We keep getting asked by flour mills, feed makers and cement packers for something that takes filled bags off the line and stacks them on pallets, because they can't find people to do it by hand. I want us to build a palletizing robot arm that comes complete with its own bag gripper, about 400 a year. It's a mid-priced machine: buyers compare quotes, but a stopped line costs them more than the arm does. The drives sit in our own cabinet, which plugs in at the robot's back.

It has to carry 110 kg, gripper included, at 2.4 m, cover at least 300° around its base, and stack 400 bags an hour with the pallet a quarter turn from the conveyor. Bags weigh 25 to 50 kg, are 430 to 530 mm wide and 110 to 150 mm thick, and the operator must be able to change width on the spot. They arrive on rollers at 115 mm pitch with 35 mm clear between them. The bags must stay level, and neither arm nor bag may drop if the power fails. Keep the whole thing under 1,100 kg. Electrics and gearboxes need IP65, as these places are dusty and get hosed.

Sites have 400 V three-phase with about 4 kW to spare for us, and air at 6 bar. Our floor plates have eight M24 bolts on an 800 mm circle, at 37.5° and 52.5° in each quarter. The tool flange must follow ISO 9409-1-125-6-M10, so customers can fit other grippers. We have lathes, mills, grinders, a gear hobber (no tooth grinding), sheet metal, welding and painting. Foundries, forges, moulders, heat treaters and a board assembler are all within a day's drive.

## Design

**Keeping a bag level without a motor for tilt**

The bag only moves in a vertical plane, swings round the base and turns about its own vertical axis. That is four powered axes. A six-axis arm would do it too, but it needs two more drives at the far end, where weight costs most. A gantry covers the pallet but fills the customer's floor.

I put two links of 945 and 1,025 mm on a shoulder 260 mm ahead of the waist axis, and the tool axis 220 mm beyond the wrist. With the arms opened to 160°, the span from shoulder to wrist is 1,940 mm, so the reach is 260 + 1,940 + 220 = 2,420 mm.

The wrist is kept level by two passive links and a triangular plate at the elbow, which form parallelograms with the arms. The plate's levers are 300 and 305 mm long, set at 28° and 141°. Over the whole travel neither parallelogram comes nearer than 19° to a straight line. At that worst angle the upper link's lever is 305 × sin 19° = 99 mm. The hanging load alone gives 110 × 9.81 × 0.22 = 237 N m, or 2.4 kN in the link. A full-speed swing with the arm raised throws the load outward with about 1.5 kN, a good half metre below the wrist's pivot. That outweighs the hanging moment and reverses the link's force, to about 6 kN. 25 mm outside their sockets, that bends the 30 mm link pins at about 60 MPa, while tempered 42CrMo4 yields at about 750. The wrist's aluminium horn isn't shown to bear it; its stress and fatigue have to be worked out.

**Where the elbow's drive goes**

A motor and reducer at the elbow would weigh about 70 kg. I keep them at the shoulder instead: two equal drives face each other through the frame's cheeks. One turns the lower arm. The other turns a 400 mm crank, which moves the upper arm's tail through a drive rod.

Axis 2 then holds the payload plus about 96 kg of upper arm, wrist and links at 0.94 m, and a lower arm of about 95 kg at half that: 1.9 + 0.44 = 2.3 kN m. A 22 N m motor through 171 to 1 gives 3.1 kN m after losses, and 7.8 kN m at peak. An elbow drive would add 70 × 9.81 × 0.94 = 0.65 kN m and use up nearly all of that margin. As it stands, I need no balancer.

Axis 3 holds (110 + 28) × 9.81 × 1.025 = 1.4 kN m, and a little more for the arm itself, against the same 3.1 kN m. Axis 4 only turns inertia, roughly 7 kg m² with a bag. Its 5 N m motor and 57 to 1 reducer give 240 N m.

The crank's hub runs on a 50 mm journal in the lower arm's heel, so the drive rod's force returns straight into the arm instead of going round through both reducers. When the arms are stretched, the rod's lever shrinks to 400 × sin 18° = 124 mm. The static force there is about 12 kN, but full peak torque would make it 63 kN. The rod's 52 × 34 mm shank takes that at about 40 MPa, where the iron yields at 300. For the sake of its eyes and bearings, the controller holds axis 3 to its rated 3.1 kN m wherever crank and lower arm come within 30° of a straight line. The drive then puts 25 kN into the rod at the stretched end, and nowhere more than 7.8 kN m / 0.2 m = 39 kN.

**The waist, with a harness through its middle**

A motor on the waist axis would block the cables. I use a hollow cycloidal reducer, with the motor 200 mm to one side on a 34 to 126 tooth spur stage. The harness rises through a tube of 110 mm bore. It has 1,400 mm free between clamps, so 165° of swing twists it 118° per metre.

The loaded arm holds 3.8 kJ at 145°/s, which means an inertia of about 1,190 kg m². A quarter turn in 1.8 s needs 1.94 rad/s², or 2.3 kN m. Over a 9 s cycle with two swings, that averages about 1.5 kN m. The drive gives 2.2 kN m rated and 6 kN m peak.

We can hob teeth but not grind them. Both gears are therefore cut last, in 42CrMo4 that is already tempered, so no quench can distort them.

A pin under the frame meets a lug on the base at about 166° each way. It is mild steel, 66 mm outside and 40 inside, and meant to bend: (66³ − 40³)/6 × 215 MPa = 8.0 kN m, so 3.8 kJ bends it a good 25°. A stiff pin would pass that blow to the castings.

**Iron where it is stiff, aluminium where it travels**

At 400 a year, patterns for sand casting pay for themselves and permanent moulds for pieces this size do not. Base, frame, both arms, crank and drive rod are ductile iron. The two arms are cored hollow, with walls of 13 mm and more in the lower one and 8 mm in the upper. The frame's cheeks are dished to 30 mm webs. Links, triangular plate and wrist housing are A356 aluminium, because their weight rides on the elbow. The foundry needs draft, blends and core openings, and I mill only seats, bolt faces and zero marks. The base's feet stand out at the corners to meet our floor plates.

Elbow and wrist turn on tapered roller bearings. Their journals are drawn against a sleeve ground to length, so the sleeve sets the preload. One journal is screwed to its ear and the other floats, so tightening doesn't squeeze the fork.

**Picking a soft bag off rollers**

Suction leaks on dusty woven bags. Side pads with a friction of 0.3 would need 490/(2 × 0.3) = 820 N each on a soft bag. I carry the bag from below instead: two jaws with five tines each at 115 mm pitch. The tines narrow to 18 mm and leave 8.5 mm on each side between the rollers.

Each jaw has a 63 mm air cylinder on a 95 mm lever. Shut, at 6 bar, it holds 1,680 N × 95 mm × cos 10° = 157 N m. The stainless tines are 12 mm thick, so one tip caught square to its swing stalls the cylinder at about 180 MPa in the neck, and 304 yields at 210.

The jaws ride on linear guides, and an M16 hand screw sets each one. The inside width between the tines runs from 390 to 590 mm, and between the arms that carry them about 30 mm less. An acetal plate presses the bag from above with 1 bar on a 50 mm piston, about 200 N. It reaches bags from about 100 to 170 mm thick.

A 50 kg bag lying across the radius at 2.4 m and 145°/s pulls outward with 770 N, about 0.2 m below the jaw's shaft. That is 154 N m before its own weight is counted, which is too close to 157. Weight and press can add 345 N × 0.14 m = 48 N m at the tine tips, so all swings with a bag are held to 100°/s, where the sum is 73 + 48 = 121 N m. The 400 bags an hour need no more.

**Cables, assembly and service**

Sockets, measuring board and battery sit in a closed housing at the back of the base, behind gaskets and a split gland. What falls down the cable tube stays in the hollow in front of it and drains out below. The gripper's cable and hose cross axis 4 as a separate loop, because it will wear first.

The base and waist go together first. Then come the near shoulder reducer, the lower arm and crank as one bench unit, the far reducer, the shoulder motors, upper arm, drive rod, triangular plate, wrist and links. The gripper is built and tested on its own and hung from its top plate by four screws and two dowels. Wiring, oil, grease and calibration at the zero marks come last.

**Against the brief**

- 110 kg at 2.4 m: the reach is met, with 2,420 mm, and the drives can hold the load there. Strength and stiffness of the castings under it are to be tested. The gripper is estimated at 50.5 kg, of which the jaws' locks are 0.5 kg. That leaves 59.5 kg for a bag of 50 kg at most, but the finished gripper is to be weighed.
- 300° of cover: met, with 330°.
- 400 bags an hour: to be tested. Two swings of 1.8 s, four vertical moves of about 0.7 s and 1 s for the jaws make 7.4 s of the 9 s allowed. A 1.5 m lift doesn't fit in 0.7 s, so most of it has to run during the swing.
- Bag width and thickness: met. Width is changed by hand, but the full range takes 50 turns a side. Hands come near the jaws there, so we supply a fence with the robot, at extra cost. Opening its gate stops the drives, and a dump valve in the air feed vents the jaw and press cylinders. The gripper's valve block has no check valve at its inlet, as that would keep their air in.
- Roller gaps: met, with 8.5 mm a side.
- Level bags: met by the links.
- Power failure: spring brakes hold the arm, and two-coil valves leave the jaws as they are. Air alone would not keep them shut, as the dump valve lets it out when the power fails. The jaws are shut at the end of their cylinders' stroke, so a spring-applied lock in each cylinder's rear head catches the piston there, until the opening air frees it. It holds 2 kN, and a swing with a bag asks for 121 N m / 94 mm = 1.3 kN. The controller lifts a bag only when both cylinder switches report shut jaws. The holding of brakes and locks is to be tested.
- Under 1,100 kg: met, at an estimated 975 kg.
- IP65: to be tested.
- 400 V and 4 kW: to be tested. Two swings and two 1.5 m lifts of the payload cost about 7 kJ a cycle, under 1 kW before losses and the arm's own weight. But a swing peaks at 2.3 kN m × 1.75 rad/s = 4.0 kW before losses, so the cabinet needs an energy buffer, unless buyers confirm that their supply bears such peaks.
- Floor bolts and tool flange: met, with eight 30 mm holes on 800 mm at 37.5° and 52.5°, and six M10 threads on 125 mm round an 80 mm pilot.
- Mid-priced: not costed. Castings and bought units have to be quoted.
- Few stopped lines: not shown. The life of reducers, gears, bearings and harness has to be worked out.

Weak spots I accept: the stop pin has no buffer and is changed after an overrun. The gripper loop's whip at full speed is not worked out, and stays open until it is. I also expect small shrinkage voids in the upper arm, wrist housing and upper link, but can't accept them. All three carry the load, so the foundry feeds those spots with risers or chills and X-rays the first castings. The battery keeps the turn counts for about seven months switched off (2.6 Ah at 0.5 mA). Without a plinth, a bag's underside reaches only about 1.3 m, so tall stacks need the robot raised. The plinth isn't in the model yet, and buyers must be asked how high they stack.

The model that follows leaves out the fence, its gate and the dump valve, like the cabinet. Its release waits for sound castings, for the tests of brakes and locks and for the other open points above; the slower swing and the torque limit are only settings.

design.py (build123d, millimetres) builds the pieces and their assembly, and ends with product, the parts list, where each made piece names the folder of its shop programs. Its other words: bodies: what moves as one, the first standing still; joins: how the copies of a body hold; joints: a tree, each at 0 in the pose drawn; stops: copies that meet at the end of a range; loops: pins that close a linkage; couples: gears, screws, belts and cables; order: each copy with the way it comes from, and how far; show: about six seconds of the product at work; stands: false if it is held, hung or bolted down; mounted: what a wall, door or bench holds; carries: the load of its use; yearly: how many are made in a year; spec: the ratings, loads, sizes and flows of such a product; drives: what moves each axis; tools: tool points with their payload; unit: two parts of one bought reducer or screw; harnesses: wires and cables with their ends, holds and runs, cut to length. Part 1 of 5:

FILE: design.py
"""Four-axis palletizing robot, 110 kg at 2.4 m, with a tine gripper for bags."""
import math
from dataclasses import dataclass, replace
from functools import cache

from build123d import *


PX, MX, PY, MY, PZ, MZ = (1, 0, 0), (-1, 0, 0), (0, 1, 0), (0, -1, 0), (0, 0, 1), (0, 0, -1)
BOTH = (1, -1)
PITCH = {3: 0.5, 4: 0.7, 5: 0.8, 6: 1, 8: 1.25, 10: 1.5, 12: 1.75, 16: 2, 20: 2.5}  # ISO 261, coarse
CLEAR = {3: 3.4, 4: 4.5, 5: 5.5, 6: 6.6, 8: 9, 10: 11, 12: 13.5, 16: 17.5, 20: 22}  # ISO 273, medium
HEX_KEY = {3: 2.5, 4: 3, 5: 4, 6: 5, 8: 6, 10: 8, 12: 10, 16: 14, 20: 17}
CAP_HEAD = {3: 5.5, 4: 7, 5: 8.5, 6: 10, 8: 13, 10: 16, 12: 18, 16: 24, 20: 30}  # ISO 4762
CONE_HEAD = 2.24  # ISO 10642, in diameters
LEAD_IN = 0.6  # chamfer of bores, spigots and shaft ends
EDGE_BREAK, CAST_EDGE = 0.5, 1  # chamfers of the cut and the cast edges that a hand meets
SLIP, CLOSE, TIGHT = 0.04, 0.01, 0.05  # play of a slip fit and of a ground journal in its fine bore, interference of a press fit
N7, P7 = 0.025, 0.04  # bearing seats lie this much under the size of their rings
WHITE = "#f1f1ee paint"
TOOLING_D = 8.5  # fixture holes in the castings
DOWEL = (10, 16)  # ISO 2338
# Where a pilot centres a hub, a diamond pin clocks it: its lands bear along the bolt circle, and leave 0.12 each way toward the pilot
DIAMOND = (1.5, 7)  # width of the lands, and across the relieved sides
DIAMOND_SHANK, DIAMOND_HEAD = 10.03, 6.5  # 10 s6, pressed to the floor of an H7 hole; the head ends 0.5 off the floor of the reducer's hole
NOTCH = (8, 3)  # width and depth of the zero marks: at an axis's zero, a gauge blade passes from its tab's slot into its notch


def polar(r, angle, centre=(0, 0)):
    return centre[0] + r * math.cos(math.radians(angle)), centre[1] + r * math.sin(math.radians(angle))


def bolt_circle(d, count, start=0, centre=(0, 0)):
    return [polar(d / 2, start + 360 * k / count, centre) for k in range(count)]


def corners(x, y, centre=(0, 0)):
    return [(centre[0] + a * x, centre[1] + b * y) for a in BOTH for b in BOTH]


def at_x(x, points):
    return [(x, a, b) for a, b in points]


def at_y(y, points):
    return [(a, y, b) for a, b in points]


def at_z(z, points):
    return [(a, b, z) for a, b in points]


def length_of(steps):
    return sum(length for _, length in steps)


@dataclass
class Holes:
    """Like holes in one face: their mouths, the face's normal, and drill, tap or ream."""
    at: list
    out: tuple
    d: float
    depth: float
    kind: str = "drill"
    through: bool = False
    sink: tuple = ()  # counterbore: diameter, depth
    cone: float = 0  # countersink, 90 degrees
    broken: float = 0  # chamfer on the counterbore's mouth


@dataclass
class Seat:
    """A machined face, round or a square turned by an angle, and its stepped bore: (diameter, depth)."""
    at: tuple
    out: tuple
    face: float
    steps: tuple = ()
    square: float = None


@dataclass
class Notch:
    """A milled zero mark: its middle, the face's normal, its direction and its length."""
    at: tuple
    out: tuple
    along: tuple
    length: float = 30


@dataclass
class Turned:
    """A round piece from z = 0 up: (diameter, length) of each step outside and inside."""
    outer: tuple
    inner: tuple = ()
    holes: tuple = ()
    pitch: float = 0  # of a thread on the last step


@dataclass
class Bracket:
    """A sheet bent once: the corners (x, y) of its foot, the x of its flange's outer face, and that flange's corners (y, height)."""
    foot: list
    face: float
    flange: list
    clamp: tuple  # y and height of the clamp on the flange, and its lean toward -y


@dataclass
class Motor:
    """A servo motor with a square flange."""
    size: float
    length: float
    spigot: float
    pcd: float
    screw: int
    shaft: float
    shaft_length: float
    key: tuple  # DIN 6885: width, height, length
    bearing: tuple
    small_screw: int


def lead_in(d):
    return d + 2 * LEAD_IN


def grease_ways(name, centre, radii, angles, filler, vents):
    """Plugged holes in the rim of a hub. It is filled between its bearings and vented beyond each in turn, so the grease passes through the rollers."""
    (rim, inside), holes = radii, {}
    for use, angle, levels in zip(("filler", "vents"), angles, ([filler], vents)):
        mouths, out = [(*polar(rim, angle, centre), w) for w in levels], (*polar(1, angle), 0)
        holes |= {f"{name} grease {use}": Holes(mouths, out, 6, 12, "tap"), f"{name} ways of {use}": Holes(mouths, out, 3, rim - inside + 1, through=True)}
    return holes


# ---- Skeleton. Links are drawn along x, with z along their pivots, toward the levelling side.
SHOULDER = (-260, 742.5)
LOWER_ARM, UPPER_ARM, CRANK = 945, 1025, 400
LOWER_ANGLE, UPPER_ANGLE, TOOL_ANGLE, JAW_ANGLE = 49, 27, -2, 10
REAR_LEVER, FRONT_LEVER = polar(300, 28), polar(305, 141)
TOOL_OUT, TOOL_DOWN = -220, -251.5
ELBOW = polar(LOWER_ARM, LOWER_ANGLE, SHOULDER)
WRIST = polar(-UPPER_ARM, UPPER_ANGLE, ELBOW)

# ---- Bought units
SHOULDER_MOTOR = Motor(180, 285, 130, 215, 12, 32, 55, (10, 8, 36), (35, 72, 17), 5)
WAIST_MOTOR = replace(SHOULDER_MOTOR, length=240)
WRIST_MOTOR = Motor(110, 155, 95, 130, 8, 19, 35, (6, 6, 20), (20, 42, 12), 4)
MOTOR_PLATE, MOTOR_LID, LID_CROWN = 16, 8, 4
MOTOR_SOCKET_X, MOTOR_SOCKET_BACK, PLUG_LENGTH = 14, 30, 30
ELBOW_BEARING, WRIST_BEARING = (45, 75, 20), (35, 62, 18)  # ISO 355: 32009 X, 32007 X
EYE_BEARING, HUB_BEARING = (30, 62, 25), (50, 90, 28)  # BS2-2206-2RS, BS2-2210-2RS
JAW_BEARING, JAW_RACE = (25, 47, 12), 32  # 6005
ELBOW_SEAL, WRIST_SEAL, WAIST_SEAL = (60, 75, 8), (45, 62, 8), (120, 150, 12)  # ISO 6194
O_RING_CORD, O_RING_DEPTH = 3, 2.4  # those in face grooves are stuck in with grease
DAMPER, SMALL_DAMPER, DAMPER_STUD = (50, 36, 10), (40, 18, 8), 13  # diameter, height, thread
CLAMP_SPAN, CLAMP_HIGH, CLAMP_LONG = 40, 36, 30  # block for a branch of the harness
CLAMP_PLAIN, CLAMP_SINK = 8, 1  # under the threads of a tapped one; under the screw heads of the others
TRUNK_SPAN, TRUNK_HIGH = 60, 50  # block for the trunk
CLAMP_BORES = {"Trunk clamp": 32, "Branch clamp": 18, "Tapped branch clamp": 18, "Tapped twin clamp": 21.3, "Tapped tool clamp": 21.2}


def ringed(bore, land=3, play=0.15):
    """The steps of a spigot that an O-ring seals and holds in its bore."""
    return (bore - play, land), (bore - 2 * O_RING_DEPTH, O_RING_CORD + 1)


# ---- Base
BASE_UNDER, FOOT_TOP, FOOT = 15, 48, 375
DRUM_R, DRUM_TOP, DRUM_WALL = 348, 175, 18
NECK_R, NECK_TOP, NECK_PLATE = 192, 238, 36
GUSSET = (160, 192)
POCKET_CORNER, FOOT_BLEND = 262, 12
GUSSET_BLENDS = ((BASE_UNDER, DRUM_R, 34), (DRUM_TOP - 12, DRUM_R - 5, 18))  # into the drum: height, the drum's radius there, the blend's
BASE_RIBS, RIB_WIDTH, RIB_TOP = 28, 38, 188
BOX_END, BOX_TOP, BOX_CEILING = 392, 184, 162
BOX_WINDOW, BOX_WINDOW_Y = (138, 112, 92), 93  # width, height, middle; one for the sockets and one for service
PARTITION, BOX_FLOOR = (200 - DRUM_WALL, 200), 27  # they shut the connector housing off from the open hollow
GLAND_AT = (PARTITION[1], BOX_WINDOW_Y, BOX_WINDOW[2])
SIZE_16B, SCREWS_16B = (86, 36), corners(51.5, 16)  # cut-out and screws of a size 16 B housing, EN 175301-801
STOP_LUG = (226, 322, 29, 262)  # from, to, half width, top
LUG_CORE_DRAFT = 2.5  # the lug is cored from inside, to a wall as thick as the drum's
FLOOR_BOLTS = bolt_circle(800, 4, 37.5) + bolt_circle(800, 4, 52.5)
WAIST_OUTPUT_BOLTS = bolt_circle(240, 12, 15)
DRAIN_R, DRAIN_Z = 146, 218
BUTTON_LID = (357, 56, 200)  # middle, width, length
BUTTON_WINDOW = (30, 144)
BUTTON_LID_SCREWS = corners(19, 90, (BUTTON_LID[0], 0))
BUTTONS = [(BUTTON_LID[0], y) for y in (-54, -18, 18, 54)]
PANEL_SCREWS = corners(80, 65)
BOTTOM_SCREWS = [polar(DRUM_R - 10, a) for a in (75, 105, 165, 195, 255, 285)] + [(sum(PARTITION) / 2, s * 130) for s in BOTH]
EYE_BOLT, PEG = (310, -335), (305, -150)
TUBE_SEAT, TUBE_PILOT, TUBE_BORE, TUBE_SCREWS = (138, 14), 5, 110, bolt_circle(123, 4)  # the tube's flange also centres the reducer
WAIST_DOWEL, DOWEL_PROUD = (120, 0), 5
BASE_NOTCH = Notch((250, 0, STOP_LUG[3]), PZ, PX)
BOARD, BOARD_SCREWS = (96, 130, 1.6), corners(42, 59)  # upright on the partition, behind the service cover
BASE_SEATS = [Seat((0, 0, NECK_TOP), PZ, 2 * NECK_R, (TUBE_SEAT, (TUBE_BORE, NECK_PLATE))),
              *(Seat((x, y, 0), MZ, 90, ((30, FOOT_TOP),)) for x, y in FLOOR_BOLTS),  # M24 floor bolts
              *(Seat((x, y, FOOT_TOP), PZ, 0, ((56, 8),)) for x, y in FLOOR_BOLTS)]
BASE_HOLES = {
    "levelling": Holes(at_z(FOOT_TOP, corners(350, 340) + corners(EYE_BOLT[0], -EYE_BOLT[1])), PZ, 16, FOOT_TOP - BASE_UNDER, "tap", True, cone=16 + 2 * EDGE_BREAK),
    "output": Holes(at_z(NECK_TOP - NECK_PLATE, WAIST_OUTPUT_BOLTS), MZ, CLEAR[16], NECK_PLATE, through=True, sink=(28, 2)),
    "tube": Holes(at_z(NECK_TOP - NECK_PLATE, TUBE_SCREWS), MZ, CLEAR[5], NECK_PLATE - TUBE_SEAT[1], through=True),
    "dowel": Holes(at_z(NECK_TOP, [WAIST_DOWEL]), PZ, DOWEL[0], DOWEL[1] - DOWEL_PROUD, "ream"),
    "panel": Holes([(BOX_END, s * BOX_WINDOW_Y + y, BOX_WINDOW[2] + z) for s in BOTH for y, z in PANEL_SCREWS], PX, 6, 12, "tap"),
    "gland": Holes([(GLAND_AT[0], GLAND_AT[1] + y, GLAND_AT[2] + z) for y, z in SCREWS_16B], PX, 4, 9, "tap"),
    "board": Holes([(PARTITION[1], y - BOX_WINDOW_Y, BOX_WINDOW[2] + x) for x, y in BOARD_SCREWS], PX, 4, 9, "tap"),
    "lid": Holes(at_z(BOX_TOP, BUTTON_LID_SCREWS), PZ, 6, 12, "tap"),
    "bottom": Holes(at_z(BASE_UNDER, BOTTOM_SCREWS), MZ, 6, 12, "tap"),
    "earth": Holes([(PARTITION[1], 140, 136)], PX, 6, 8, "tap"),
    "oil way": Holes([(-DRAIN_R, 0, NECK_TOP)], PZ, 8, NECK_TOP - DRAIN_Z + 8),
    "drain way": Holes([(-NECK_R - 8, 0, DRAIN_Z)], MX, 7, NECK_R + 8 - DRAIN_R),
    "drain": Holes([(-NECK_R - 8, 0, DRAIN_Z)], MX, 16, 16, "tap")}

# ---- Waist
SKIRT_R, SKIRT_UNDER, WAIST_LUG = 227, 299, 29
WAIST_PILOT = 350
WAIST_O_RINGS = (312, 265, 155)  # outside the oil way, and on both sides of the bolts
WAIST_CASE_BOLTS = (408, 16, 10)  # circle, count, first angle
GEAR_MODULE, GEAR_TEETH, PINION_TEETH, BACKLASH = 2.5, 126, 34, 0.06
# No machine here grinds teeth, so these are hobbed last in tempered steel, which no quench moves: 490 MPa on the flanks at peak torque
GEAR_Z, GEAR_WIDTH, GEAR_BORE = 364, 24.8, 140
GEAR_HOLES = Holes(at_z(GEAR_WIDTH, bolt_circle(168, 8)), PZ, CLEAR[8], GEAR_WIDTH, through=True, sink=(15, 9))
WAIST_MOTOR_ANGLE, WAIST_MOTOR_Z, WAIST_PAD_UNDER = 60, 420, 382
WAIST_MOTOR_AT = polar(GEAR_MODULE * (GEAR_TEETH + PINION_TEETH) / 2, WAIST_MOTOR_ANGLE)
PINION = Turned(((GEAR_MODULE * (PINION_TEETH + 2), 26), (50, 22)), ((WAIST_MOTOR.shaft, 48),))
COLLAR_R, GEAR_CASE_TOP, DECK = 91, 417, 452
CABLE_TUBE = Turned((*ringed(TUBE_SEAT[0], play=SLIP), (TUBE_SEAT[0] - SLIP, TUBE_SEAT[1] + TUBE_PILOT - 7), (WAIST_SEAL[0], 196)), ((TUBE_BORE, 215),),
                    (Holes(at_z(0, TUBE_SCREWS), MZ, 5, 10, "tap"),))
SEAL_TRACK = 25  # hardened and ground at the tube's top
CABLE_GUARD = Turned((*ringed(WAIST_SEAL[1], 8, 0.6), (170, 5)), ((108, 12), (116, 5)))
STOP_PIN_AT = (-268, 0, 360)
# In an overrun the stop pin's hollow body bends at 8 kN m, takes the loaded arm's 3.8 kJ in about 25 degrees, and is then changed.
# Its solid shank bears half as much again in a deep socket; the screw only keeps it from falling out
STOP_SOCKET, STOP_BOSS, STOP_FACE = (70, 108), (56, 485), 78  # diameter, depth; radius, top; diameter
STOP_BODY = ((72, 12), (66, 112), (76, 8))
STOP_STEPS = (*STOP_BODY, (STOP_SOCKET[0] - SLIP, STOP_SOCKET[1] - 3))
STOP_PIN = Turned(STOP_STEPS, ((40, length_of(STOP_BODY[:2])),), (Holes([(0, 0, length_of(STOP_STEPS))], PZ, 12, 26, "tap"),))

# ---- Frame
CHEEK_IN, CHEEK_OUT, RING_R, RING_FACE = 160, 228, 176, 233
CHEEK_DISH, CHEEK_RIM, TRAY_FLOOR = 198, 18, 388
CHEEK_FRONT = [(-390, 420, 30), (-474, 872, 28), (-300, 914, 60)]
NEAR_CHEEK = [*CHEEK_FRONT, (-160, 899, 60), (20, 927, 30), (45, 850, 30), (-10, 785, 120), (-40, 660, 300), (-40, 420, 0)]
FAR_CHEEK = [*CHEEK_FRONT, (-130, 914, 110), (-56, 760, 200), (-56, 420, 0)]
CHEEK_BEVEL = 14  # along the lower edge
CHEEK_PAD = (-168, 919)  # rear end and top of the flat behind each ring
# Each cheek's rear leg stands on a filleted sill, and two gussets tie it to the deck: (y, z)
CHEEK_SILL = [(140, 404, 0), (176, 404, 10), (218, 426, 0), (218, 480, 0), (199, 480, 0), (197, 443, 26), (140, 441, 0)]
CHEEK_GUSSET, CHEEK_GUSSET_X = [(72, 430, 0), (210, 430, 0), (210, 596, 0), (164, 576, 30), (140, 470, 90), (72, 440, 0)], ((-164, -140), (-88, -61))
CHEEK_TOOLING = [(-114, 500), (-355, 570), (-405, 630), (-110, 600)]  # fixture holes; the first lies in line with a cored one in the dampers' post
CHEEK_WINDOW = (-251, 488, 168, 68)  # middle, length, height
LIFTING_EYE = (-437, 847, 40)
HORN = (SHOULDER[0] + REAR_LEVER[0], SHOULDER[1] + REAR_LEVER[1])
HORN_FACE, HORN_R = 240, 50
OUTPUT_FACE, REDUCER_SEAT, REDUCER_BACK = 130, 205, 235  # shoulder reducer, from the middle plane
REDUCER_D, REDUCER_PILOT, OUTPUT_PILOT = 325, 284, 140
SHOULDER_BOLTS = (304, 16, 11.25)
OUTPUT_BOLTS, OUTPUT_DOWEL = bolt_circle(200, 12, 15), (0, 100)
REDUCER_KEEPERS = (SHOULDER_BOLTS[0], 2, 0)  # two sunk screws hold each reducer while its motor flange is off
OUTPUT_O_RINGS = (224, 155)  # on both sides of the bolts
PIN_SEAT = (EYE_BEARING[0], 20)  # socket of a link pin
TRUNK_CLAMP = (-108, 0, 515)
HEEL_CLAMP_ANGLE, HEEL_CLAMP_Y = -75, -30
HEEL_CLAMP = polar(172, HEEL_CLAMP_ANGLE, SHOULDER)
WINDOW_CLAMP = (-262, 194)
# Three dampers each way on axis 2 bear 10 MPa at the drive's peak torque, and the two under the crank 12 MPa
FRONT_DAMPERS = [(-394, y, 587) for y in (-55, 0, 55)]
REAR_DAMPERS = [(u, -34 - DAMPER[1], 88) for u in (152, 204, 256)]  # on the lower arm's axes, as it leans back
DECK_DAMPER, DECK_DAMPER_Y, DECK_DAMPER_TILT = (-136, 562), 74, -14  # between the two that stop the crank below -20 degrees
DECK_DAMPERS = at_y(DECK_DAMPER_Y, bolt_circle(DAMPER[0] + 2, 2, DECK_DAMPER_TILT, DECK_DAMPER))
SYNC_TAB, SYNC_SCREWS, SYNC_HEAD, SYNC_SLOT = (32, 64, 3), 18, 9, 12
FRAME_TABS = {1: Plane((245, 0, 322), PY, PX), 2: Plane((-357, -171, 908), MX, PZ), 3: Plane((-53, 171, SHOULDER[1] + 6), MZ, PX)}  # under the tabs' screws


def pin_thread(at, out, wall):
    """The tapped hole under a link pin's socket."""
    return Holes([tuple(Vector(at) - Vector(out) * PIN_SEAT[1])], out, 12, wall - PIN_SEAT[1], "tap", True)


def on_lower_arm(u, v, w):
    x, z = polar(v, LOWER_ANGLE + 90, polar(u, LOWER_ANGLE, SHOULDER))
    return x, -w, z


def tab_screws(plane):
    return Holes([tuple(plane.origin + plane.x_dir * s * SYNC_SCREWS / 2) for s in BOTH], tuple(plane.z_dir), 4, 8, "tap")


LOWER_ARM_FRONT = at_y(0, [polar(1, LOWER_ANGLE + 90)])[0]
FRAME_SEATS = [
    Seat((0, 0, SKIRT_UNDER), MZ, 2 * SKIRT_R, ((WAIST_PILOT, 14),)),
    Seat(STOP_PIN_AT, MZ, STOP_FACE, (STOP_SOCKET,)),
    Seat((0, 0, DECK + 3), PZ, 0, ((WAIST_SEAL[1], 29),)),
    Seat((*WAIST_MOTOR_AT, WAIST_MOTOR_Z), PZ, WAIST_MOTOR.size + 4, ((WAIST_MOTOR.spigot, 8),), WAIST_MOTOR_ANGLE),
    *(Seat((SHOULDER[0], s * RING_FACE, SHOULDER[1]), (0, s, 0), 0,
           ((REDUCER_D + 2, RING_FACE - REDUCER_SEAT), (REDUCER_PILOT, RING_FACE - CHEEK_IN))) for s in BOTH),
    Seat((HORN[0], -HORN_FACE, HORN[1]), MY, 92, (PIN_SEAT,))]
FRAME_HOLES = {
    "waist": Holes(at_z(SKIRT_UNDER, bolt_circle(*WAIST_CASE_BOLTS)), MZ, 12, 25, "tap"),
    "stop": Holes([(*STOP_PIN_AT[:2], STOP_BOSS[1])], PZ, CLEAR[12], STOP_BOSS[1] - STOP_PIN_AT[2] - STOP_SOCKET[1], through=True, cone=CONE_HEAD * 12),
    "motor": Holes(at_z(WAIST_MOTOR_Z, bolt_circle(WAIST_MOTOR.pcd, 4, WAIST_MOTOR_ANGLE + 45, WAIST_MOTOR_AT)), PZ, 12, 17, "tap"),
    "oil": Holes([(*polar(135, -20), GEAR_CASE_TOP)], PZ, 16, 25, "tap", True, (28, 2)),  # fills axis 1
    "near": Holes(at_y(-REDUCER_SEAT, bolt_circle(*SHOULDER_BOLTS, SHOULDER)), MY, 12, 26, "tap"),
    "far": Holes(at_y(REDUCER_SEAT, bolt_circle(*SHOULDER_BOLTS, SHOULDER)), PY, 12, 26, "tap"),
    **{f"{side} keepers": Holes(at_y(s * REDUCER_SEAT, bolt_circle(*REDUCER_KEEPERS, SHOULDER)), (0, s, 0), 8, 21, "tap") for side, s in (("near", -1), ("far", 1))},
    **{f"tab {axis}": tab_screws(plane) for axis, plane in FRAME_TABS.items()},
    "horn": pin_thread((HORN[0], -HORN_FACE, HORN[1]), MY, HORN_FACE - CHEEK_DISH),
    "trunk": Holes([(TRUNK_CLAMP[0], s * TRUNK_SPAN / 2, TRUNK_CLAMP[2] - TRUNK_HIGH / 2) for s in BOTH], PZ, 6, 14, "tap"),
    "heel": Holes(at_y(HEEL_CLAMP_Y - CLAMP_HIGH / 2, bolt_circle(CLAMP_SPAN, 2, HEEL_CLAMP_ANGLE + 90, HEEL_CLAMP)), PY, 6, 14, "tap"),
    "windows": Holes(at_z(420, [(WINDOW_CLAMP[0] + a * CLAMP_SPAN / 2, s * WINDOW_CLAMP[1]) for s in BOTH for a in BOTH]), MZ, CLEAR[6], 34, through=True),
    "pad drains": Holes(at_z(WAIST_PAD_UNDER, [polar(WAIST_MOTOR.pcd / 2, WAIST_MOTOR_ANGLE + s * 45, WAIST_MOTOR_AT) for s in BOTH]), MZ, TOOLING_D, 41, through=True),
    "drains": Holes(at_z(TRAY_FLOOR, corners(19, 64, (-313, 0)) + [(-240, 64)]), PZ, TOOLING_D, 26, through=True),
    **{f"{side} tooling": Holes(at_y(s * CHEEK_OUT, CHEEK_TOOLING), (0, s, 0), CLEAR[6], CHEEK_OUT - CHEEK_DISH, through=True, cone=CLEAR[6] + 2 * EDGE_BREAK)
       for side, s in (("near", -1), ("far", 1))},
    "front dampers": Holes(FRONT_DAMPERS, PZ, DAMPER[2], 16, "tap"),
    "rear dampers": Holes([on_lower_arm(*p) for p in REAR_DAMPERS], LOWER_ARM_FRONT, DAMPER[2], 16, "tap"),
    "deck dampers": Holes(DECK_DAMPERS, at_y(0, [polar(1, DECK_DAMPER_TILT + 90)])[0], DAMPER[2], 16, "tap")}

# ---- Motor flange of axes 2 and 3, from the reducer's back
FLANGE_R, FLANGE_RIM, DOME_R, DOME_TOP, MOTOR_PAD = 168, 25, 130, 37, 45
OIL_PLUGS, OIL_DRAIN = [polar(112, 99), polar(112, 178)], polar(120, 260)  # filler and level; drain
MOTOR_FLANGE_SEATS = [Seat((0, 0, 0), MZ, 2 * FLANGE_R, ((REDUCER_PILOT, 10),)),
                      Seat((0, 0, MOTOR_PAD), PZ, SHOULDER_MOTOR.size + 4, ((SHOULDER_MOTOR.spigot, MOTOR_PAD - 16),), 0)]
MOTOR_FLANGE_HOLES = {
    "rim": Holes(at_z(FLANGE_RIM, bolt_circle(*SHOULDER_BOLTS)), PZ, CLEAR[12], FLANGE_RIM, through=True, sink=(20, 11), broken=EDGE_BREAK),
    "motor": Holes(at_z(MOTOR_PAD, bolt_circle(SHOULDER_MOTOR.pcd, 4, 45)), PZ, 12, 17, "tap"),
    "oil": Holes(at_z(DOME_TOP, OIL_PLUGS), PZ, 16, DOME_TOP - 16, "tap", True, (28, 2), broken=EDGE_BREAK),
    "drain": Holes(at_z(DOME_TOP, [OIL_DRAIN]), PZ, 16, DOME_TOP - 15, "tap", True, (36, 2), broken=EDGE_BREAK)}

# ---- Lower arm
HEEL_R = 46  # the box runs on round the shoulder's axis
LOWER_ARM_SIDE = [(-HEEL_R, 110, 60), (130, 130, 500), (400, 122, 2000), (650, 104, 1500), (LOWER_ARM + 67, 58, 66), (LOWER_ARM + 67, -76, 66),
                  (800, -56, 600), (600, -33, 1200), (80, -33, 100), (20, -HEEL_R, 100), (-HEEL_R, -HEEL_R, HEEL_R - 2)]
ARM_SIDE, ARM_NEAR, ARM_TAPER_END, ARM_WALL = 90, 114, 860, 13
LOWER_ARM_ROOM = [(-28, 91, 42), (150, 116, 500), (400, 109, 2000), (615, 93, 12), (770, 20, 20), (770, -26, 12), (715, -33, 60), (600, -20, 1000), (220, -20, 300), (120, -11, 200), (-28, -24, 26)]
HEEL_SLOT = (0, 64)  # for the harness: where it ends, and its width
# The heel's far wall rests in the crank's hub on a journal, so the drive rod's force goes straight back into the arm and the reducers share the side loads.
# The bearing's inner ring floats on it, as each reducer places its own link
HEEL_FACE, HEEL_SOCKET = -86, ((64, 2), (HUB_BEARING[0], 62))
HEEL_BOSS = [(0, -ARM_SIDE), (100, -ARM_SIDE), (100, -78), (44, -70, 16), (41, HEEL_FACE + HEEL_SOCKET[1][1], 5), (0, HEEL_FACE + HEEL_SOCKET[1][1])]
HUB_JOURNAL = Turned(((HUB_BEARING[0] - CLOSE, HUB_BEARING[2]), (58, 11), (HUB_BEARING[0] + TIGHT, 58)))
FORK, FORK_NEAR, FORK_FAR = 63, 118, -98
ELBOW_FLANGE, ELBOW_FLANGE_SCREWS = (106, 8), bolt_circle(84, 8, 22.5)
FORK_TOOLING = [(868, -36), (868, 50)]  # fixture holes
FORK_SLOT = [(560, 135, 0), (785, 29, 30), (785, -38, 10), (700, -48, 0), (700, -100, 0), (1050, -100, 0), (1050, 135, 0)]  # eased for the dampers' stroke
ARM_WINDOW = [(422, 8, 18), (640, 1, 20), (640, 63, 24), (422, 88, 24)]
HUB_R, HUB_BACK = 125, 80
ARM_CLAMPS, ARM_CLAMP_V, ARM_CLAMP_W = (260, 470), 15, 25
ELBOW_CLAMP = (700, 30, -108)
HUB_SEAT = ((OUTPUT_PILOT, 6),)
LOWER_ARM_NOTCH = Notch((FRAME_TABS[2].origin.Z - SHOULDER[1], SHOULDER[0] - FRAME_TABS[2].origin.X, 109), PZ, PX)  # meets its tab with the arm upright
LOWER_ARM_SEATS = [Seat((0, 0, OUTPUT_FACE), PZ, 2 * HUB_R, HUB_SEAT),
                   Seat((LOWER_ARM, 0, FORK_NEAR), PZ, 110, ((ELBOW_SEAL[0], FORK_NEAR - FORK),)),
                   Seat((LOWER_ARM, 0, FORK_FAR), MZ, 110, ((ELBOW_SEAL[0], -FORK_FAR - FORK),)),
                   Seat((0, 0, HEEL_FACE), MZ, 0, HEEL_SOCKET)]
LOWER_ARM_HOLES = {
    "hub": Holes(at_z(OUTPUT_FACE, OUTPUT_BOLTS), PZ, 16, 28, "tap"),
    "dowel": Holes(at_z(OUTPUT_FACE, [OUTPUT_DOWEL]), PZ, DOWEL[0], DOWEL[1] - DOWEL_PROUD, "ream"),
    "clamps": Holes([(u, -37, ARM_CLAMP_W + s * CLAMP_SPAN / 2) for u in ARM_CLAMPS for s in BOTH], MY, CLEAR[6], 37 + ARM_CLAMP_V, through=True),
    "elbow clamp": Holes(at_z(ELBOW_CLAMP[2], bolt_circle(CLAMP_SPAN, 2, 90, ELBOW_CLAMP)), MZ, 6, 14, "tap"),
    "journal": Holes([(LOWER_ARM + u, v, FORK_NEAR) for u, v in ELBOW_FLANGE_SCREWS], PZ, 8, 20, "tap"),
    "near tooling": Holes(at_z(ARM_SIDE + 1, FORK_TOOLING), PZ, CLEAR[5], ARM_SIDE + 1 - FORK, through=True),
    "far tooling": Holes(at_z(-ARM_SIDE, FORK_TOOLING), MZ, CLEAR[5], ARM_SIDE - FORK, through=True),
    "tooling": Holes(at_z(OUTPUT_FACE - 18, [polar(53, a) for a in (180, 225, 270)]), PZ, CLEAR[6], OUTPUT_FACE - 10 - HUB_BACK, through=True)}

# ---- Crank, drive rod and their pivots
CRANK_BACK, CRANK_BOSS, ROD_FORK_IN, ROD_FORK_OUT = -98, -91, 28, 58
CRANK_SIDE = [(30, -108, 0), (230, -82, 400), (CRANK + 52, -45, 48), (CRANK + 52, 52, 48), (372, 52, 6), (362, 90, 8), (70, -28, 60), (30, -56, 0)]
CRANK_PLAN = [(30, -124, 0), (150, -124, 60), (262, -55, 80), (470, -55, 0), (470, 55, 0), (285, 55, 50), (110, -44, 100), (30, -100, 0)]
CRANK_WINDOW = [(132, -66, 14), (218, -55, 14), (218, -8, 14), (132, -38, 12)]  # between the two ribs that carry the fork
CRANK_SLOT = [(150, 30, 0), (345, -20, 10), (345, -100, 0), (480, -100, 0), (480, 120, 0), (150, 120, 0)]
FOLD = LOWER_ANGLE - UPPER_ANGLE  # least angle between crank and lower arm
CRANK_DAMPER = (*polar(-52, FOLD + 90, polar(345, FOLD)), 40)
CRANK_NOTCH = Notch((FRAME_TABS[3].origin.X - SHOULDER[0], FRAME_TABS[3].origin.Z - SHOULDER[1], -112), MZ, PX, 24)  # meets its tab with the crank level
ROD_PIN_D, EYE_ABUTMENT = 60, 40
ROD_FLANGE, ROD_FLANGE_SCREWS = (92, 5), bolt_circle(76, 4, 45)
EYE_R, EYE_HALF, EYE_GAP = 46, 20, 5
EYE_STEPS = ((EYE_BEARING[1] - N7, EYE_HALF + EYE_BEARING[2] / 2), (54, 2 * EYE_HALF))
CIRCLIP_GROOVE = (65, 2.15)  # DIN 472, 62 x 2


def fork_seats(x):
    return [Seat((x, 0, s * ROD_FORK_OUT), (0, 0, s), ROD_FLANGE[0], ((ROD_PIN_D, ROD_FORK_OUT - ROD_FORK_IN),)) for s in BOTH]


def fork_screws(x):
    return Holes([(x + u, v, ROD_FORK_OUT) for u, v in ROD_FLANGE_SCREWS], PZ, 6, 17, "tap")


def eye_seats(x, side, back=()):
    return [Seat((x, 0, side * EYE_HALF), (0, 0, side), 2 * EYE_R, EYE_STEPS), Seat((x, 0, -side * EYE_HALF), (0, 0, -side), 2 * EYE_R, back)]


def link_tooling(length, half, across):
    return {"tooling": Holes([(x, y, half) for x in (66, length - 66) for y in across], PZ, CLEAR[4], 2 * half, through=True)}  # fixture holes


HUB_BEARING_SEAT = ((HUB_BEARING[1] - P7, HUB_SEAT[0][1] + HUB_BEARING[2]), (HUB_BEARING[1] - 8, OUTPUT_FACE + CRANK_BOSS))
CRANK_TOOLING = bolt_circle(118, 4, 70)[:3]  # fixture holes in cast pockets
CRANK_SEATS = [Seat((0, 0, -OUTPUT_FACE), MZ, 2 * HUB_R, HUB_SEAT + HUB_BEARING_SEAT), *fork_seats(CRANK)]
CRANK_HOLES = {
    "hub": Holes(at_z(-OUTPUT_FACE, OUTPUT_BOLTS), MZ, 16, 28, "tap"),
    "dowel": Holes(at_z(-OUTPUT_FACE, [OUTPUT_DOWEL]), MZ, DOWEL[0], DOWEL[1] - DOWEL_PROUD, "ream"),
    "damper": Holes([CRANK_DAMPER], (*polar(1, FOLD + 90), 0), SMALL_DAMPER[2], 16, "tap"),
    "pin": fork_screws(CRANK),
    **{f"{side} tooling": Holes(at_z(s * 55, [(354, -42), (352, 34)]), (0, 0, s), CLEAR[6], 55 - ROD_FORK_IN, through=True) for side, s in (("near", 1), ("far", -1))},
    "tooling": Holes(at_z(14 - OUTPUT_FACE, CRANK_TOOLING), MZ, TOOLING_D, OUTPUT_FACE - 14 + CRANK_BOSS, through=True)}
RING_SEAT = ((EYE_STEPS[0][0], 4.5),)  # for the support ring behind a bearing's shoulder
ROD_SEATS, LOWER_LINK_SEATS = (eye_seats(0, 1, back) + eye_seats(LOWER_ARM, 1, back) for back in (RING_SEAT, ()))
UPPER_LINK_SEATS = eye_seats(0, 1) + eye_seats(UPPER_ARM, -1)
ROD_HOLES = link_tooling(LOWER_ARM, 17, (14, -14))
LOWER_LINK_HOLES, UPPER_LINK_HOLES = link_tooling(LOWER_ARM, 17, (6, -42)), link_tooling(UPPER_ARM, 15, (11, -11))
# The pin's flange is screwed to the near lug. The cup floats in the far one, so its screw clamps only the bearing's inner ring.
# The support rings run between the turned shoulders of pin and cup, 4 clear of the cast faces
RING_PLAY = 0.3
ROD_SHOULDER = EYE_HALF + EYE_GAP - 1 + RING_PLAY
ROD_LAND, ROD_NECK = (ROD_PIN_D - CLOSE, ROD_FORK_OUT - ROD_SHOULDER), (EYE_ABUTMENT, ROD_SHOULDER - EYE_BEARING[2] / 2)
ROD_STEPS = (ROD_FLANGE, ROD_LAND, ROD_NECK, (EYE_BEARING[0], EYE_BEARING[2] + 20))
ROD_PIN = Turned(ROD_STEPS, holes=(Holes([(0, 0, length_of(ROD_STEPS))], PZ, 12, 24, "tap"),
                                   Holes(at_z(0, ROD_FLANGE_SCREWS), MZ, CLEAR[6], ROD_FLANGE[1], through=True, cone=CONE_HEAD * 6)))
ROD_CUP = Turned((ROD_LAND, ROD_NECK), ((20, 13), (CLEAR[12], 11), (EYE_BEARING[0] + 2 * CLOSE, length_of((ROD_LAND, ROD_NECK)) - 24)))

# ---- Levelling links, their pins and caps
LOWER_LINK_WEB = [(30, 28, 0), (175, -34, 220)], [(10, -40, 0), (175, -88, 400)]  # inner and outer edge of one half
LINK_RIB, MARKER_TIE, UPPER_LINK_PADS = 15, 112, ((535, 625), (735, 835))
LINK_LAND = EYE_GAP + EYE_HALF - EYE_BEARING[2] / 2
LINK_SHANK = PIN_SEAT[1] + LINK_LAND + EYE_BEARING[2] - 3.2
LINK_PIN = Turned(((EYE_BEARING[0] - 0.01, LINK_SHANK),), ((CLEAR[12], LINK_SHANK),))
LINK_CAP = Turned(((EYE_BEARING[0] - 0.1, 3), (EYE_ABUTMENT, 8), (80, 7)), holes=(Holes([(0, 0, 18)], PZ, CLEAR[12], 18, through=True, cone=CONE_HEAD * 12),))
LINK_FOOT = (60, 4)  # takes the pin's bending into the casting's face
LINK_SPACER = Turned(((EYE_ABUTMENT, LINK_LAND - LINK_FOOT[1]), LINK_FOOT), ((EYE_BEARING[0] + 0.1, LINK_LAND),))
LINK_RING = Turned(((80, EYE_GAP - 0.3),), ((LINK_FOOT[0] + 0.4, EYE_GAP - 0.3),))  # beside a milled face
SUPPORT_RING = Turned(((EYE_BEARING[1] + TIGHT, 4), (80, EYE_GAP - 1)), ((EYE_ABUTMENT + 1, EYE_GAP + 3),))  # pressed into the drive rod's eye

# ---- Upper arm: x from the elbow, underside, top, half width, corner radius
UPPER_ARM_ROWS = [(-1020, -44, 45, 39, 20), (-900, -37, 69, 43, 24), (-750, -23, 98, 48, 29), (-500, -3, 134, 54, 35), (-250, 12, 161, 58, 39),
                  (-100, 18, 174, 59, 40), (20, 16, 176, 59, 40), (140, 8, 146, 57, 34), (240, -2, 94, 55, 24), (320, -26, 60, 54, 16), (395, -49, 49, 53, 10)]
UPPER_WALL = 8
UPPER_WINDOWS = [((-922, 9), (-846, 20), 44), ((-677, 44), (-597, 55), 46), ((-197, 89), (-50, 101), 46)]  # ends, height
UPPER_WINDOW_WALLS = (43.5, 51, 59)  # half width of the beam at each
ELBOW_HUB, TIP_HUB = (58, 60), (48, 44)  # radius, half width
UPPER_CORES = {0: ELBOW_BEARING[1] - 8, -UPPER_ARM: WRIST_BEARING[1] - 8}  # between the bearings
VENT_IN = 11.5  # from the face of a hub to the gap between its seal and its bearing
UPPER_CLAMPS = [(-730, 36, 30), (-265, 88, 39)]  # pads inside the near wall
UPPER_TOOLING = [(-969, 24, 42), (-969, -12, 42), (341, 30, 55), (341, -14, 55)]  # fixture holes
UPPER_PAD = 19  # from those pads to the outside
SHELF_END, SHELF_T = -128, 10
SHELVES = [((-915, -6, -85), 127), ((-70, 79, -98), 53)]  # for the clamps outside the far windows
TAIL_DAMPERS, TAIL_DAMPER_OUT = [(263, -20, s * 40) for s in BOTH], (*polar(1, 245.5), 0)  # they meet the lower arm's back past 162 degrees


def taper_seats(x, hub, bearing, seal):
    return [Seat((x, 0, s * hub[1]), (0, 0, s), 2 * hub[0], ((bearing[1] - P7, bearing[2] + seal[2] + 2),)) for s in BOTH]


def shelf_screws(at, angle):
    return [(at[0] + a, at[1], at[2] - b) for a, b in bolt_circle(CLAMP_SPAN, 2, angle + 90)]


UPPER_ARM_SEATS = [*taper_seats(0, ELBOW_HUB, ELBOW_BEARING, ELBOW_SEAL), *taper_seats(-UPPER_ARM, TIP_HUB, WRIST_BEARING, WRIST_SEAL), *fork_seats(CRANK)]
UPPER_ARM_HOLES = {
    "clamps": Holes([(u, v + s * CLAMP_SPAN / 2, w + UPPER_PAD) for u, v, w in UPPER_CLAMPS for s in BOTH], PZ, CLEAR[6], UPPER_PAD, through=True, cone=CONE_HEAD * 6),
    "dampers": Holes(TAIL_DAMPERS, TAIL_DAMPER_OUT, SMALL_DAMPER[2], 16, "tap"),
    "pin": fork_screws(CRANK),
    **grease_ways("elbow", (0, 0), (ELBOW_HUB[0], UPPER_CORES[0] / 2), (255, 285), 0, [s * (ELBOW_HUB[1] - VENT_IN) for s in BOTH]),
    **grease_ways("wrist", (-UPPER_ARM, 0), (TIP_HUB[0], UPPER_CORES[-UPPER_ARM] / 2), (135, 225), 0, [s * (TIP_HUB[1] - VENT_IN) for s in BOTH]),
    **{f"{side} tooling": Holes([(x, y, s * z) for x, y, z in UPPER_TOOLING], (0, 0, s), CLEAR[5], 43, through=True) for side, s in (("near", 1), ("far", -1))},
    "shelves": Holes([p for shelf in SHELVES for p in shelf_screws(*shelf)], PY, 6, SHELF_T, "tap", True)}

# ---- Elbow and wrist journals
# Each pair is drawn hard against a setting sleeve, which is ground to suit the measured bearings: 0.03 of preload.
# The near journal's flange is screwed to its ear and places the pair; the far journal floats, so nothing squeezes the fork.
ELBOW_LAND = ELBOW_HUB[1] - ELBOW_SEAL[2] - 2  # outer face of the elbow bearings
WRIST_LAND = TIP_HUB[1] - WRIST_SEAL[2] - 2
PLATE_HUB = (128, 235)
PLATE_BEARINGS = (PLATE_HUB[0] + 10, PLATE_HUB[1] - 20)  # their outer faces
SLEEVE_SPIGOT = (32, 20)
ELBOW_STEPS = (SLEEVE_SPIGOT, (ELBOW_BEARING[0], 20), (ELBOW_SEAL[0] - CLOSE, FORK_NEAR - ELBOW_LAND), ELBOW_FLANGE)
NEAR_JOURNAL = Turned((*ELBOW_STEPS, (ELBOW_SEAL[0], PLATE_BEARINGS[0] - FORK_NEAR - ELBOW_FLANGE[1]), (ELBOW_BEARING[0], PLATE_BEARINGS[1] - PLATE_BEARINGS[0] - 3), (42.6, 4), (45, 10)),
                      holes=(Holes([(0, 0, 0)], MZ, 20, 36, "tap"),
                             Holes(at_z(length_of(ELBOW_STEPS), ELBOW_FLANGE_SCREWS), PZ, CLEAR[8], ELBOW_FLANGE[1], through=True, cone=CONE_HEAD * 8)), pitch=1.5)
FAR_JOURNAL = Turned(((ELBOW_BEARING[0], 20), (ELBOW_SEAL[0] - CLOSE, -FORK_FAR - ELBOW_LAND + 1)), ((CLEAR[20], 40), (40, 29)))
PLATE_CAP = Turned((*ringed(ELBOW_BEARING[1]), (90, 8)), ((60, 10),))
ELBOW_CAP = Turned((*ringed(FAR_JOURNAL.inner[1][0], 4), (90, 5)))
WRIST_IN, WRIST_OUT = 64, 104
WRIST_FLANGE, WRIST_FLANGE_SCREWS = (72, 5), bolt_circle(58, 4, 45)
WRIST_JOURNAL = Turned(((WRIST_BEARING[0], 18), (WRIST_SEAL[0] - SLIP, WRIST_OUT - WRIST_LAND - WRIST_FLANGE[1]), WRIST_FLANGE), ((CLEAR[12], 58), (32, 30)),
                       (Holes(at_z(88, WRIST_FLANGE_SCREWS), PZ, CLEAR[5], WRIST_FLANGE[1], through=True, cone=CONE_HEAD * 5),))
ELBOW_GAP, WRIST_GAP = 2 * (ELBOW_LAND - ELBOW_BEARING[2]), 2 * (WRIST_LAND - WRIST_BEARING[2])
ELBOW_SLEEVE = Turned(((ELBOW_BEARING[0] - 1, ELBOW_GAP),), ((SLEEVE_SPIGOT[0] + 0.2, ELBOW_GAP),))
WRIST_SLEEVE = Turned(((WRIST_BEARING[0] - 1, WRIST_GAP),), ((12.2, WRIST_GAP),))
WRIST_CAP = Turned((*ringed(WRIST_JOURNAL.inner[1][0]), (72, 5)))

# ---- Triangular plate, from the elbow
PLATE_MID, PLATE_BAR, PLATE_FRONT_FACE = 193, 44, 155
PLATE_WEB, PLATE_RIB = 25, 32  # half thicknesses
PLATE_BLEND = 6  # from the ribs into the hub's long end
PLATE_BOSSES = (55, 48, 42)  # radii at the elbow, the rear pin and the front pin
PLATE_FRONT_BACK, PLATE_REAR_BACK = PLATE_MID + PLATE_RIB + 3, PLATE_MID - PLATE_RIB - 3
PLATE_FRONT_DISH, PLATE_REAR_DISH = PLATE_MID + 3, PLATE_MID - 2  # their floors
PLATE_TOOLING = [(-172, 170), (40, 164), (196, 136)]  # fixture holes, in the long bar and clear of the two levers
PLATE_SEATS = [Seat((0, 0, PLATE_HUB[1]), PZ, 104, ((ELBOW_BEARING[1] - P7, 40), (ELBOW_BEARING[1] - 8, 78))),
               Seat((0, 0, PLATE_HUB[0]), MZ, 108, ((ELBOW_BEARING[1] - P7, 30),)),
               Seat((*REAR_LEVER, HORN_FACE), PZ, 94, (PIN_SEAT,)),
               Seat((*FRONT_LEVER, PLATE_FRONT_FACE), MZ, 84, (PIN_SEAT,))]
PLATE_HOLES = {"rear": pin_thread((*REAR_LEVER, HORN_FACE), PZ, HORN_FACE - PLATE_REAR_DISH), "front": pin_thread((*FRONT_LEVER, PLATE_FRONT_FACE), MZ, PLATE_FRONT_DISH - PLATE_FRONT_FACE),
               "tooling": Holes(at_z(PLATE_MID + PLATE_RIB, PLATE_TOOLING), PZ, CLEAR[6], 2 * PLATE_RIB, through=True),
               **grease_ways("hub", (0, 0), (PLATE_BOSSES[0], UPPER_CORES[0] / 2), (172, 186), 180, (PLATE_HUB[0] + VENT_IN, PLATE_BEARINGS[1]))}

# ---- Wrist, from its pivot
WRIST_LOW = [(-296, -142, 7), (-98, -142, 30), (30, -38, 0), (-22, 42, 0)]
WRIST_NEAR_CHEEK = [*WRIST_LOW, (-80, 8, 50), (-128, 28, 50), (-194, 200, 0), (-278, 185, 0), (-256, 30, 300), (-256, -90, 60)]
WRIST_FAR_CHEEK = [*WRIST_LOW, (-100, -20, 80), (-250, -70, 60)]
WRIST_PANEL = [(-246, 128, 18), (-202, 128, 18), (-152, -8, 50), (-58, -8, 8), (-34, -56, 8), (-104, -118, 20), (-252, -118, 12), (-226, -50, 80)]
WRIST_HORN_FACE = PLATE_FRONT_FACE - 2 * (EYE_GAP + EYE_HALF)
WRIST_PAD, WRIST_UNDER, WRIST_RING_R = -112, -166, 100
TOOL_REDUCER_D, TOOL_REDUCER_PILOT, TOOL_REDUCER_RIM = 190, 160, 24
TOOL_CASE_BOLTS = (175, 12, 15)
WRIST_CLAMP = (-120, -75)
WRIST_SEATS = [*(Seat((0, 0, s * WRIST_OUT), (0, 0, s), 96, ((WRIST_FLANGE[0] + 4, WRIST_FLANGE[1] + play), (WRIST_SEAL[0], WRIST_OUT - TIP_HUB[1] - 4)))
                 for s, play in ((1, 0), (-1, 0.5))),
               Seat((*FRONT_LEVER, WRIST_HORN_FACE), PZ, 88, (PIN_SEAT,)),
               Seat((TOOL_OUT, WRIST_UNDER, 0), MY, 2 * WRIST_RING_R, ((TOOL_REDUCER_PILOT, 24),)),
               Seat((TOOL_OUT, WRIST_PAD, 0), PY, WRIST_MOTOR.size + 2, ((WRIST_MOTOR.spigot, 30),), 0)]

WRIST_HOLES = {
    "horn": pin_thread((*FRONT_LEVER, WRIST_HORN_FACE), PZ, WRIST_HORN_FACE - WRIST_IN),
    "journal": Holes(at_z(WRIST_OUT - WRIST_FLANGE[1], WRIST_FLANGE_SCREWS), PZ, 5, 13, "tap"),
    "reducer": Holes(at_y(WRIST_UNDER, bolt_circle(*TOOL_CASE_BOLTS, (TOOL_OUT, 0))), MY, 8, 19, "tap"),
    "motor": Holes(at_y(WRIST_PAD, bolt_circle(WRIST_MOTOR.pcd, 4, 45, (TOOL_OUT, 0))), PY, 8, 17, "tap"),
    "grease": Holes(at_y(WRIST_PAD - 4, bolt_circle(132, 2, 0, (TOOL_OUT, 0))), PY, 10, 26, "tap", True, (16, 2)),  # in and out
    "clamp": Holes(at_z(-WRIST_OUT - 4, bolt_circle(CLAMP_SPAN, 2, 90, WRIST_CLAMP)), MZ, 6, 14, "tap"),
    "tooling": Holes(at_z(WRIST_OUT - 15, [(-222, 106), (-212, -24), (-166, -24)]), PZ, CLEAR[5], WRIST_OUT - 15 - WRIST_IN, through=True),  # fixture holes
    "tab": Holes(at_z(WRIST_RING_R + 1, bolt_circle(SYNC_SCREWS, 2, 0, (TOOL_OUT, -155))), PZ, 4, 8, "tap")}
# The gripper's loop leaves both its clamps upward and outward, so that it swings as freely one way as the other
CABLE_BRACKET = Bracket([(20, -44), (20, 44)], -132, [(44, 55), (-12, 142), (-44, 142), (-66, 95), (-44, 55)], (-35, 107, 60))
LOOP_BRACKET = Bracket([(22, -12), (22, 24)], -36, [(24, 22), (58, 22), (72, 56), (36, 78), (10, 78), (-12, 34)], (37, 50, -25))
WRIST_SOCKET, WRIST_AIR = (CABLE_BRACKET.face, -6, 32), (CABLE_BRACKET.face, 26, 32)

# ---- Tool flange, ISO 9409-1-125-6-M10, from its face
TOOL_BOLTS, TOOL_DOWEL, TOOL_PILOT = bolt_circle(125, 6, 30), polar(62.5, 0), 80
TOOL_OUTPUT_BOLTS, TOOL_OUTPUT_D = bolt_circle(57, 6), 110
TOOL_FLANGE = Turned(((160, 40),), ((TOOL_PILOT, 8), (26, 29), (TOOL_OUTPUT_D, 3)),
                     (Holes(at_z(0, TOOL_BOLTS), MZ, 10, 22, "tap"), Holes(at_z(0, [TOOL_DOWEL]), MZ, 10, 12, "ream"),
                      Holes(at_z(8, TOOL_OUTPUT_BOLTS), MZ, CLEAR[12], 29, through=True, sink=(20, 13))))
FLANGE_NOTCH = Notch((0, -TOOL_FLANGE.outer[0][0] / 2, 20), MY, PZ, 54)

# ---- Electrics in the base
# Board and sockets lie in a closed housing: gaskets seal its three covers, and a split gland the trunk's way out.
# What falls down the cable tube stays in the hollow before the partition, and leaves by the bottom plate's drains.
SHEET, BOTTOM_SHEET, GASKET, GASKET_GAP, SLEEVE_D = 4, 3, 6, 4, 10
LID_Z = BOX_TOP + GASKET_GAP
GLAND = (120, 58, 17)
STANDOFF_H, STANDOFF_STUD, EARTH_STUD = 10, 6, 8
BATTERY_AT, BATTERY, BATTERY_EARS = (0, 20), (56, 44, 18), 70  # inside the service cover
POWER_SOCKET, SIGNAL_SOCKET, TOOL_SOCKET, AIR_INLET = (0, 24), (-42, -28), (0, -28), (42, -28)  # from the connector plate's middle
BOTTOM_HOLES = {
    "rim": Holes(at_z(0, BOTTOM_SCREWS), MZ, CLEAR[6], BOTTOM_SHEET, "cut", True),
    "drains": Holes(at_z(0, bolt_circle(120, 4, 45)), MZ, 10, BOTTOM_SHEET, "cut", True)}
PANEL_HOLES = {
    "rim": Holes(at_z(SHEET, PANEL_SCREWS), PZ, CLEAR[6], SHEET, "cut", True),
    "power": Holes(at_z(SHEET, [(POWER_SOCKET[0] + x, POWER_SOCKET[1] + y) for x, y in SCREWS_16B]), PZ, 4, SHEET, "tap", True),
    "sockets": Holes(at_z(SHEET, [SIGNAL_SOCKET, TOOL_SOCKET, AIR_INLET]), PZ, 20.5, SHEET, "cut", True)}
COVER_HOLES = {"rim": PANEL_HOLES["rim"], "battery": Holes(at_z(0, bolt_circle(BATTERY_EARS, 2, 0, BATTERY_AT)), MZ, 4, SHEET, "tap", True)}
LID_HOLES = {"rim": Holes(at_z(SHEET, BUTTON_LID_SCREWS), PZ, CLEAR[6], SHEET, "cut", True),
             "buttons": Holes(at_z(SHEET, BUTTONS), PZ, 20.5, SHEET, "cut", True)}

# ---- Gripper, from the tool flange: x along the bag, y along the rails. Each jaw is drawn on -y.
GRIP_PLATE, TOP_PLATE = 12, (270, 220)
RAIL_X, RAIL, SPACER_H = 117.5, (30, 60, 840), 35
RAIL_TOP = -GRIP_PLATE - SPACER_H
RAIL_UNDER, RAIL_MID, RAIL_IN = RAIL_TOP - RAIL[1], RAIL_TOP - RAIL[1] / 2, RAIL_X - RAIL[0] / 2
T_SLOT = [(4.1, -1), (4.1, 2.2), (8.2, 2.2), (8.2, 5), (4.2, 9)]  # slot 8: half width, depth
RAIL_CORES, RAIL_CORE_D = [(0, 15), (0, -15)], 6.8
SPACER_SCREW_Y, HANGER_Y = 55, 90  # the gripper hangs as a unit from the top plate, by four screws and two dowels
GUIDE_RAIL, GUIDE_BLOCK, GUIDE_HEIGHT = (20, 17.5, 220), (44, 58, 10), 30  # size 20: block width, length, wiper
GUIDE_RAIL_SCREWS, GUIDE_SCREWS = (-90, -30, 30, 90), corners(16, 18)
CARRIAGE_TOP = RAIL_UNDER - GUIDE_HEIGHT
CARRIAGE_UNDER = CARRIAGE_TOP - GRIP_PLATE
JAW_Y, JAW_Z, WIDTH_TRAVEL = -250, -182, (-25, 75)  # the shut jaws are about 390 to 590 wide inside
GUIDE_Y, WIDTH_STROKE = JAW_Y + sum(WIDTH_TRAVEL) / 2, WIDTH_TRAVEL[1] - WIDTH_TRAVEL[0]
CARRIAGE_X, CARRIAGE_Y = 160, (-364, -205)
BLOCK_X, BLOCK = 150, (72, 68, 20)  # bearing blocks
BLOCK_SCREW = 27
JAW_ARM_X, JAW_ARM_T, JAW_FACE = 180, 22, 33
JAW_KEY, LEVER_KEY = (8, 7, 22), (8, 7, 20)  # DIN 6885 B
BAR, BAR_CORNER, BAR_DOWN = (500, 20, 20), 1, (92, 182)
TINES = [115 * k for k in range(-2, 3)]
TINE_T, TINE_WIDE, TINE_NARROW, TINE_TOP = 12, 26, 18, 82  # one tip alone stalls the cylinder, with 180 MPa in its neck
TINE_DROP, TINE_BEND, TINE_RADIUS, TINE_REACH = 151, 86, 24, 136
CYLINDER_X, CYLINDER_Z, TRUNNION_Y = -52, -87, -340
LEVER, LEVER_T, LEVER_HUB, LEVER_EYE = CYLINDER_Z - JAW_Z, 20, 27, 13
JAW_BORE, JAW_STROKE, JAW_OUT, BARREL_FLATS = 63, 80, 16.5, 69
JAW_LOCK = (22, 48)  # housing of the lock that keeps shut jaws shut without air: diameter, and reach from the cylinder's axis
TRUNNION_X, TRUNNION_SCREW = BARREL_FLATS / 2 + 0.3 + GRIP_PLATE / 2, 13
WIDTH_SCREW_X, NUT_Y, NUT = 75, (-355, -330), (40, 80)
END_BLOCK = (50, 20)
BRIDGE = (265, 150)
PRESS_PLATE, PRESS_TOP, PRESS_TRAVEL = (490, 220, 20), -317, (-10, 70)
PRESS_BODY, PRESS_SCREWS = (66, 125), corners(23.25, 23.25)  # ISO 21287, bore 50
PRESS_RODS, PRESS_ROD = corners(55, 52), (12, 225)
PRESS_BAR, REGULATOR = 1, 40  # a regulator in its upper port lets the press push with 200 N; it lifts with the full 6 bar
VALVE, VALVE_SCREWS = (90, 70, 55), [(-38, 0), (38, 0)]
LOOP_BRACKET_X, LOOP_BRACKET_SCREWS = LOOP_BRACKET.face - CLAMP_HIGH / 2, bolt_circle(24, 2)
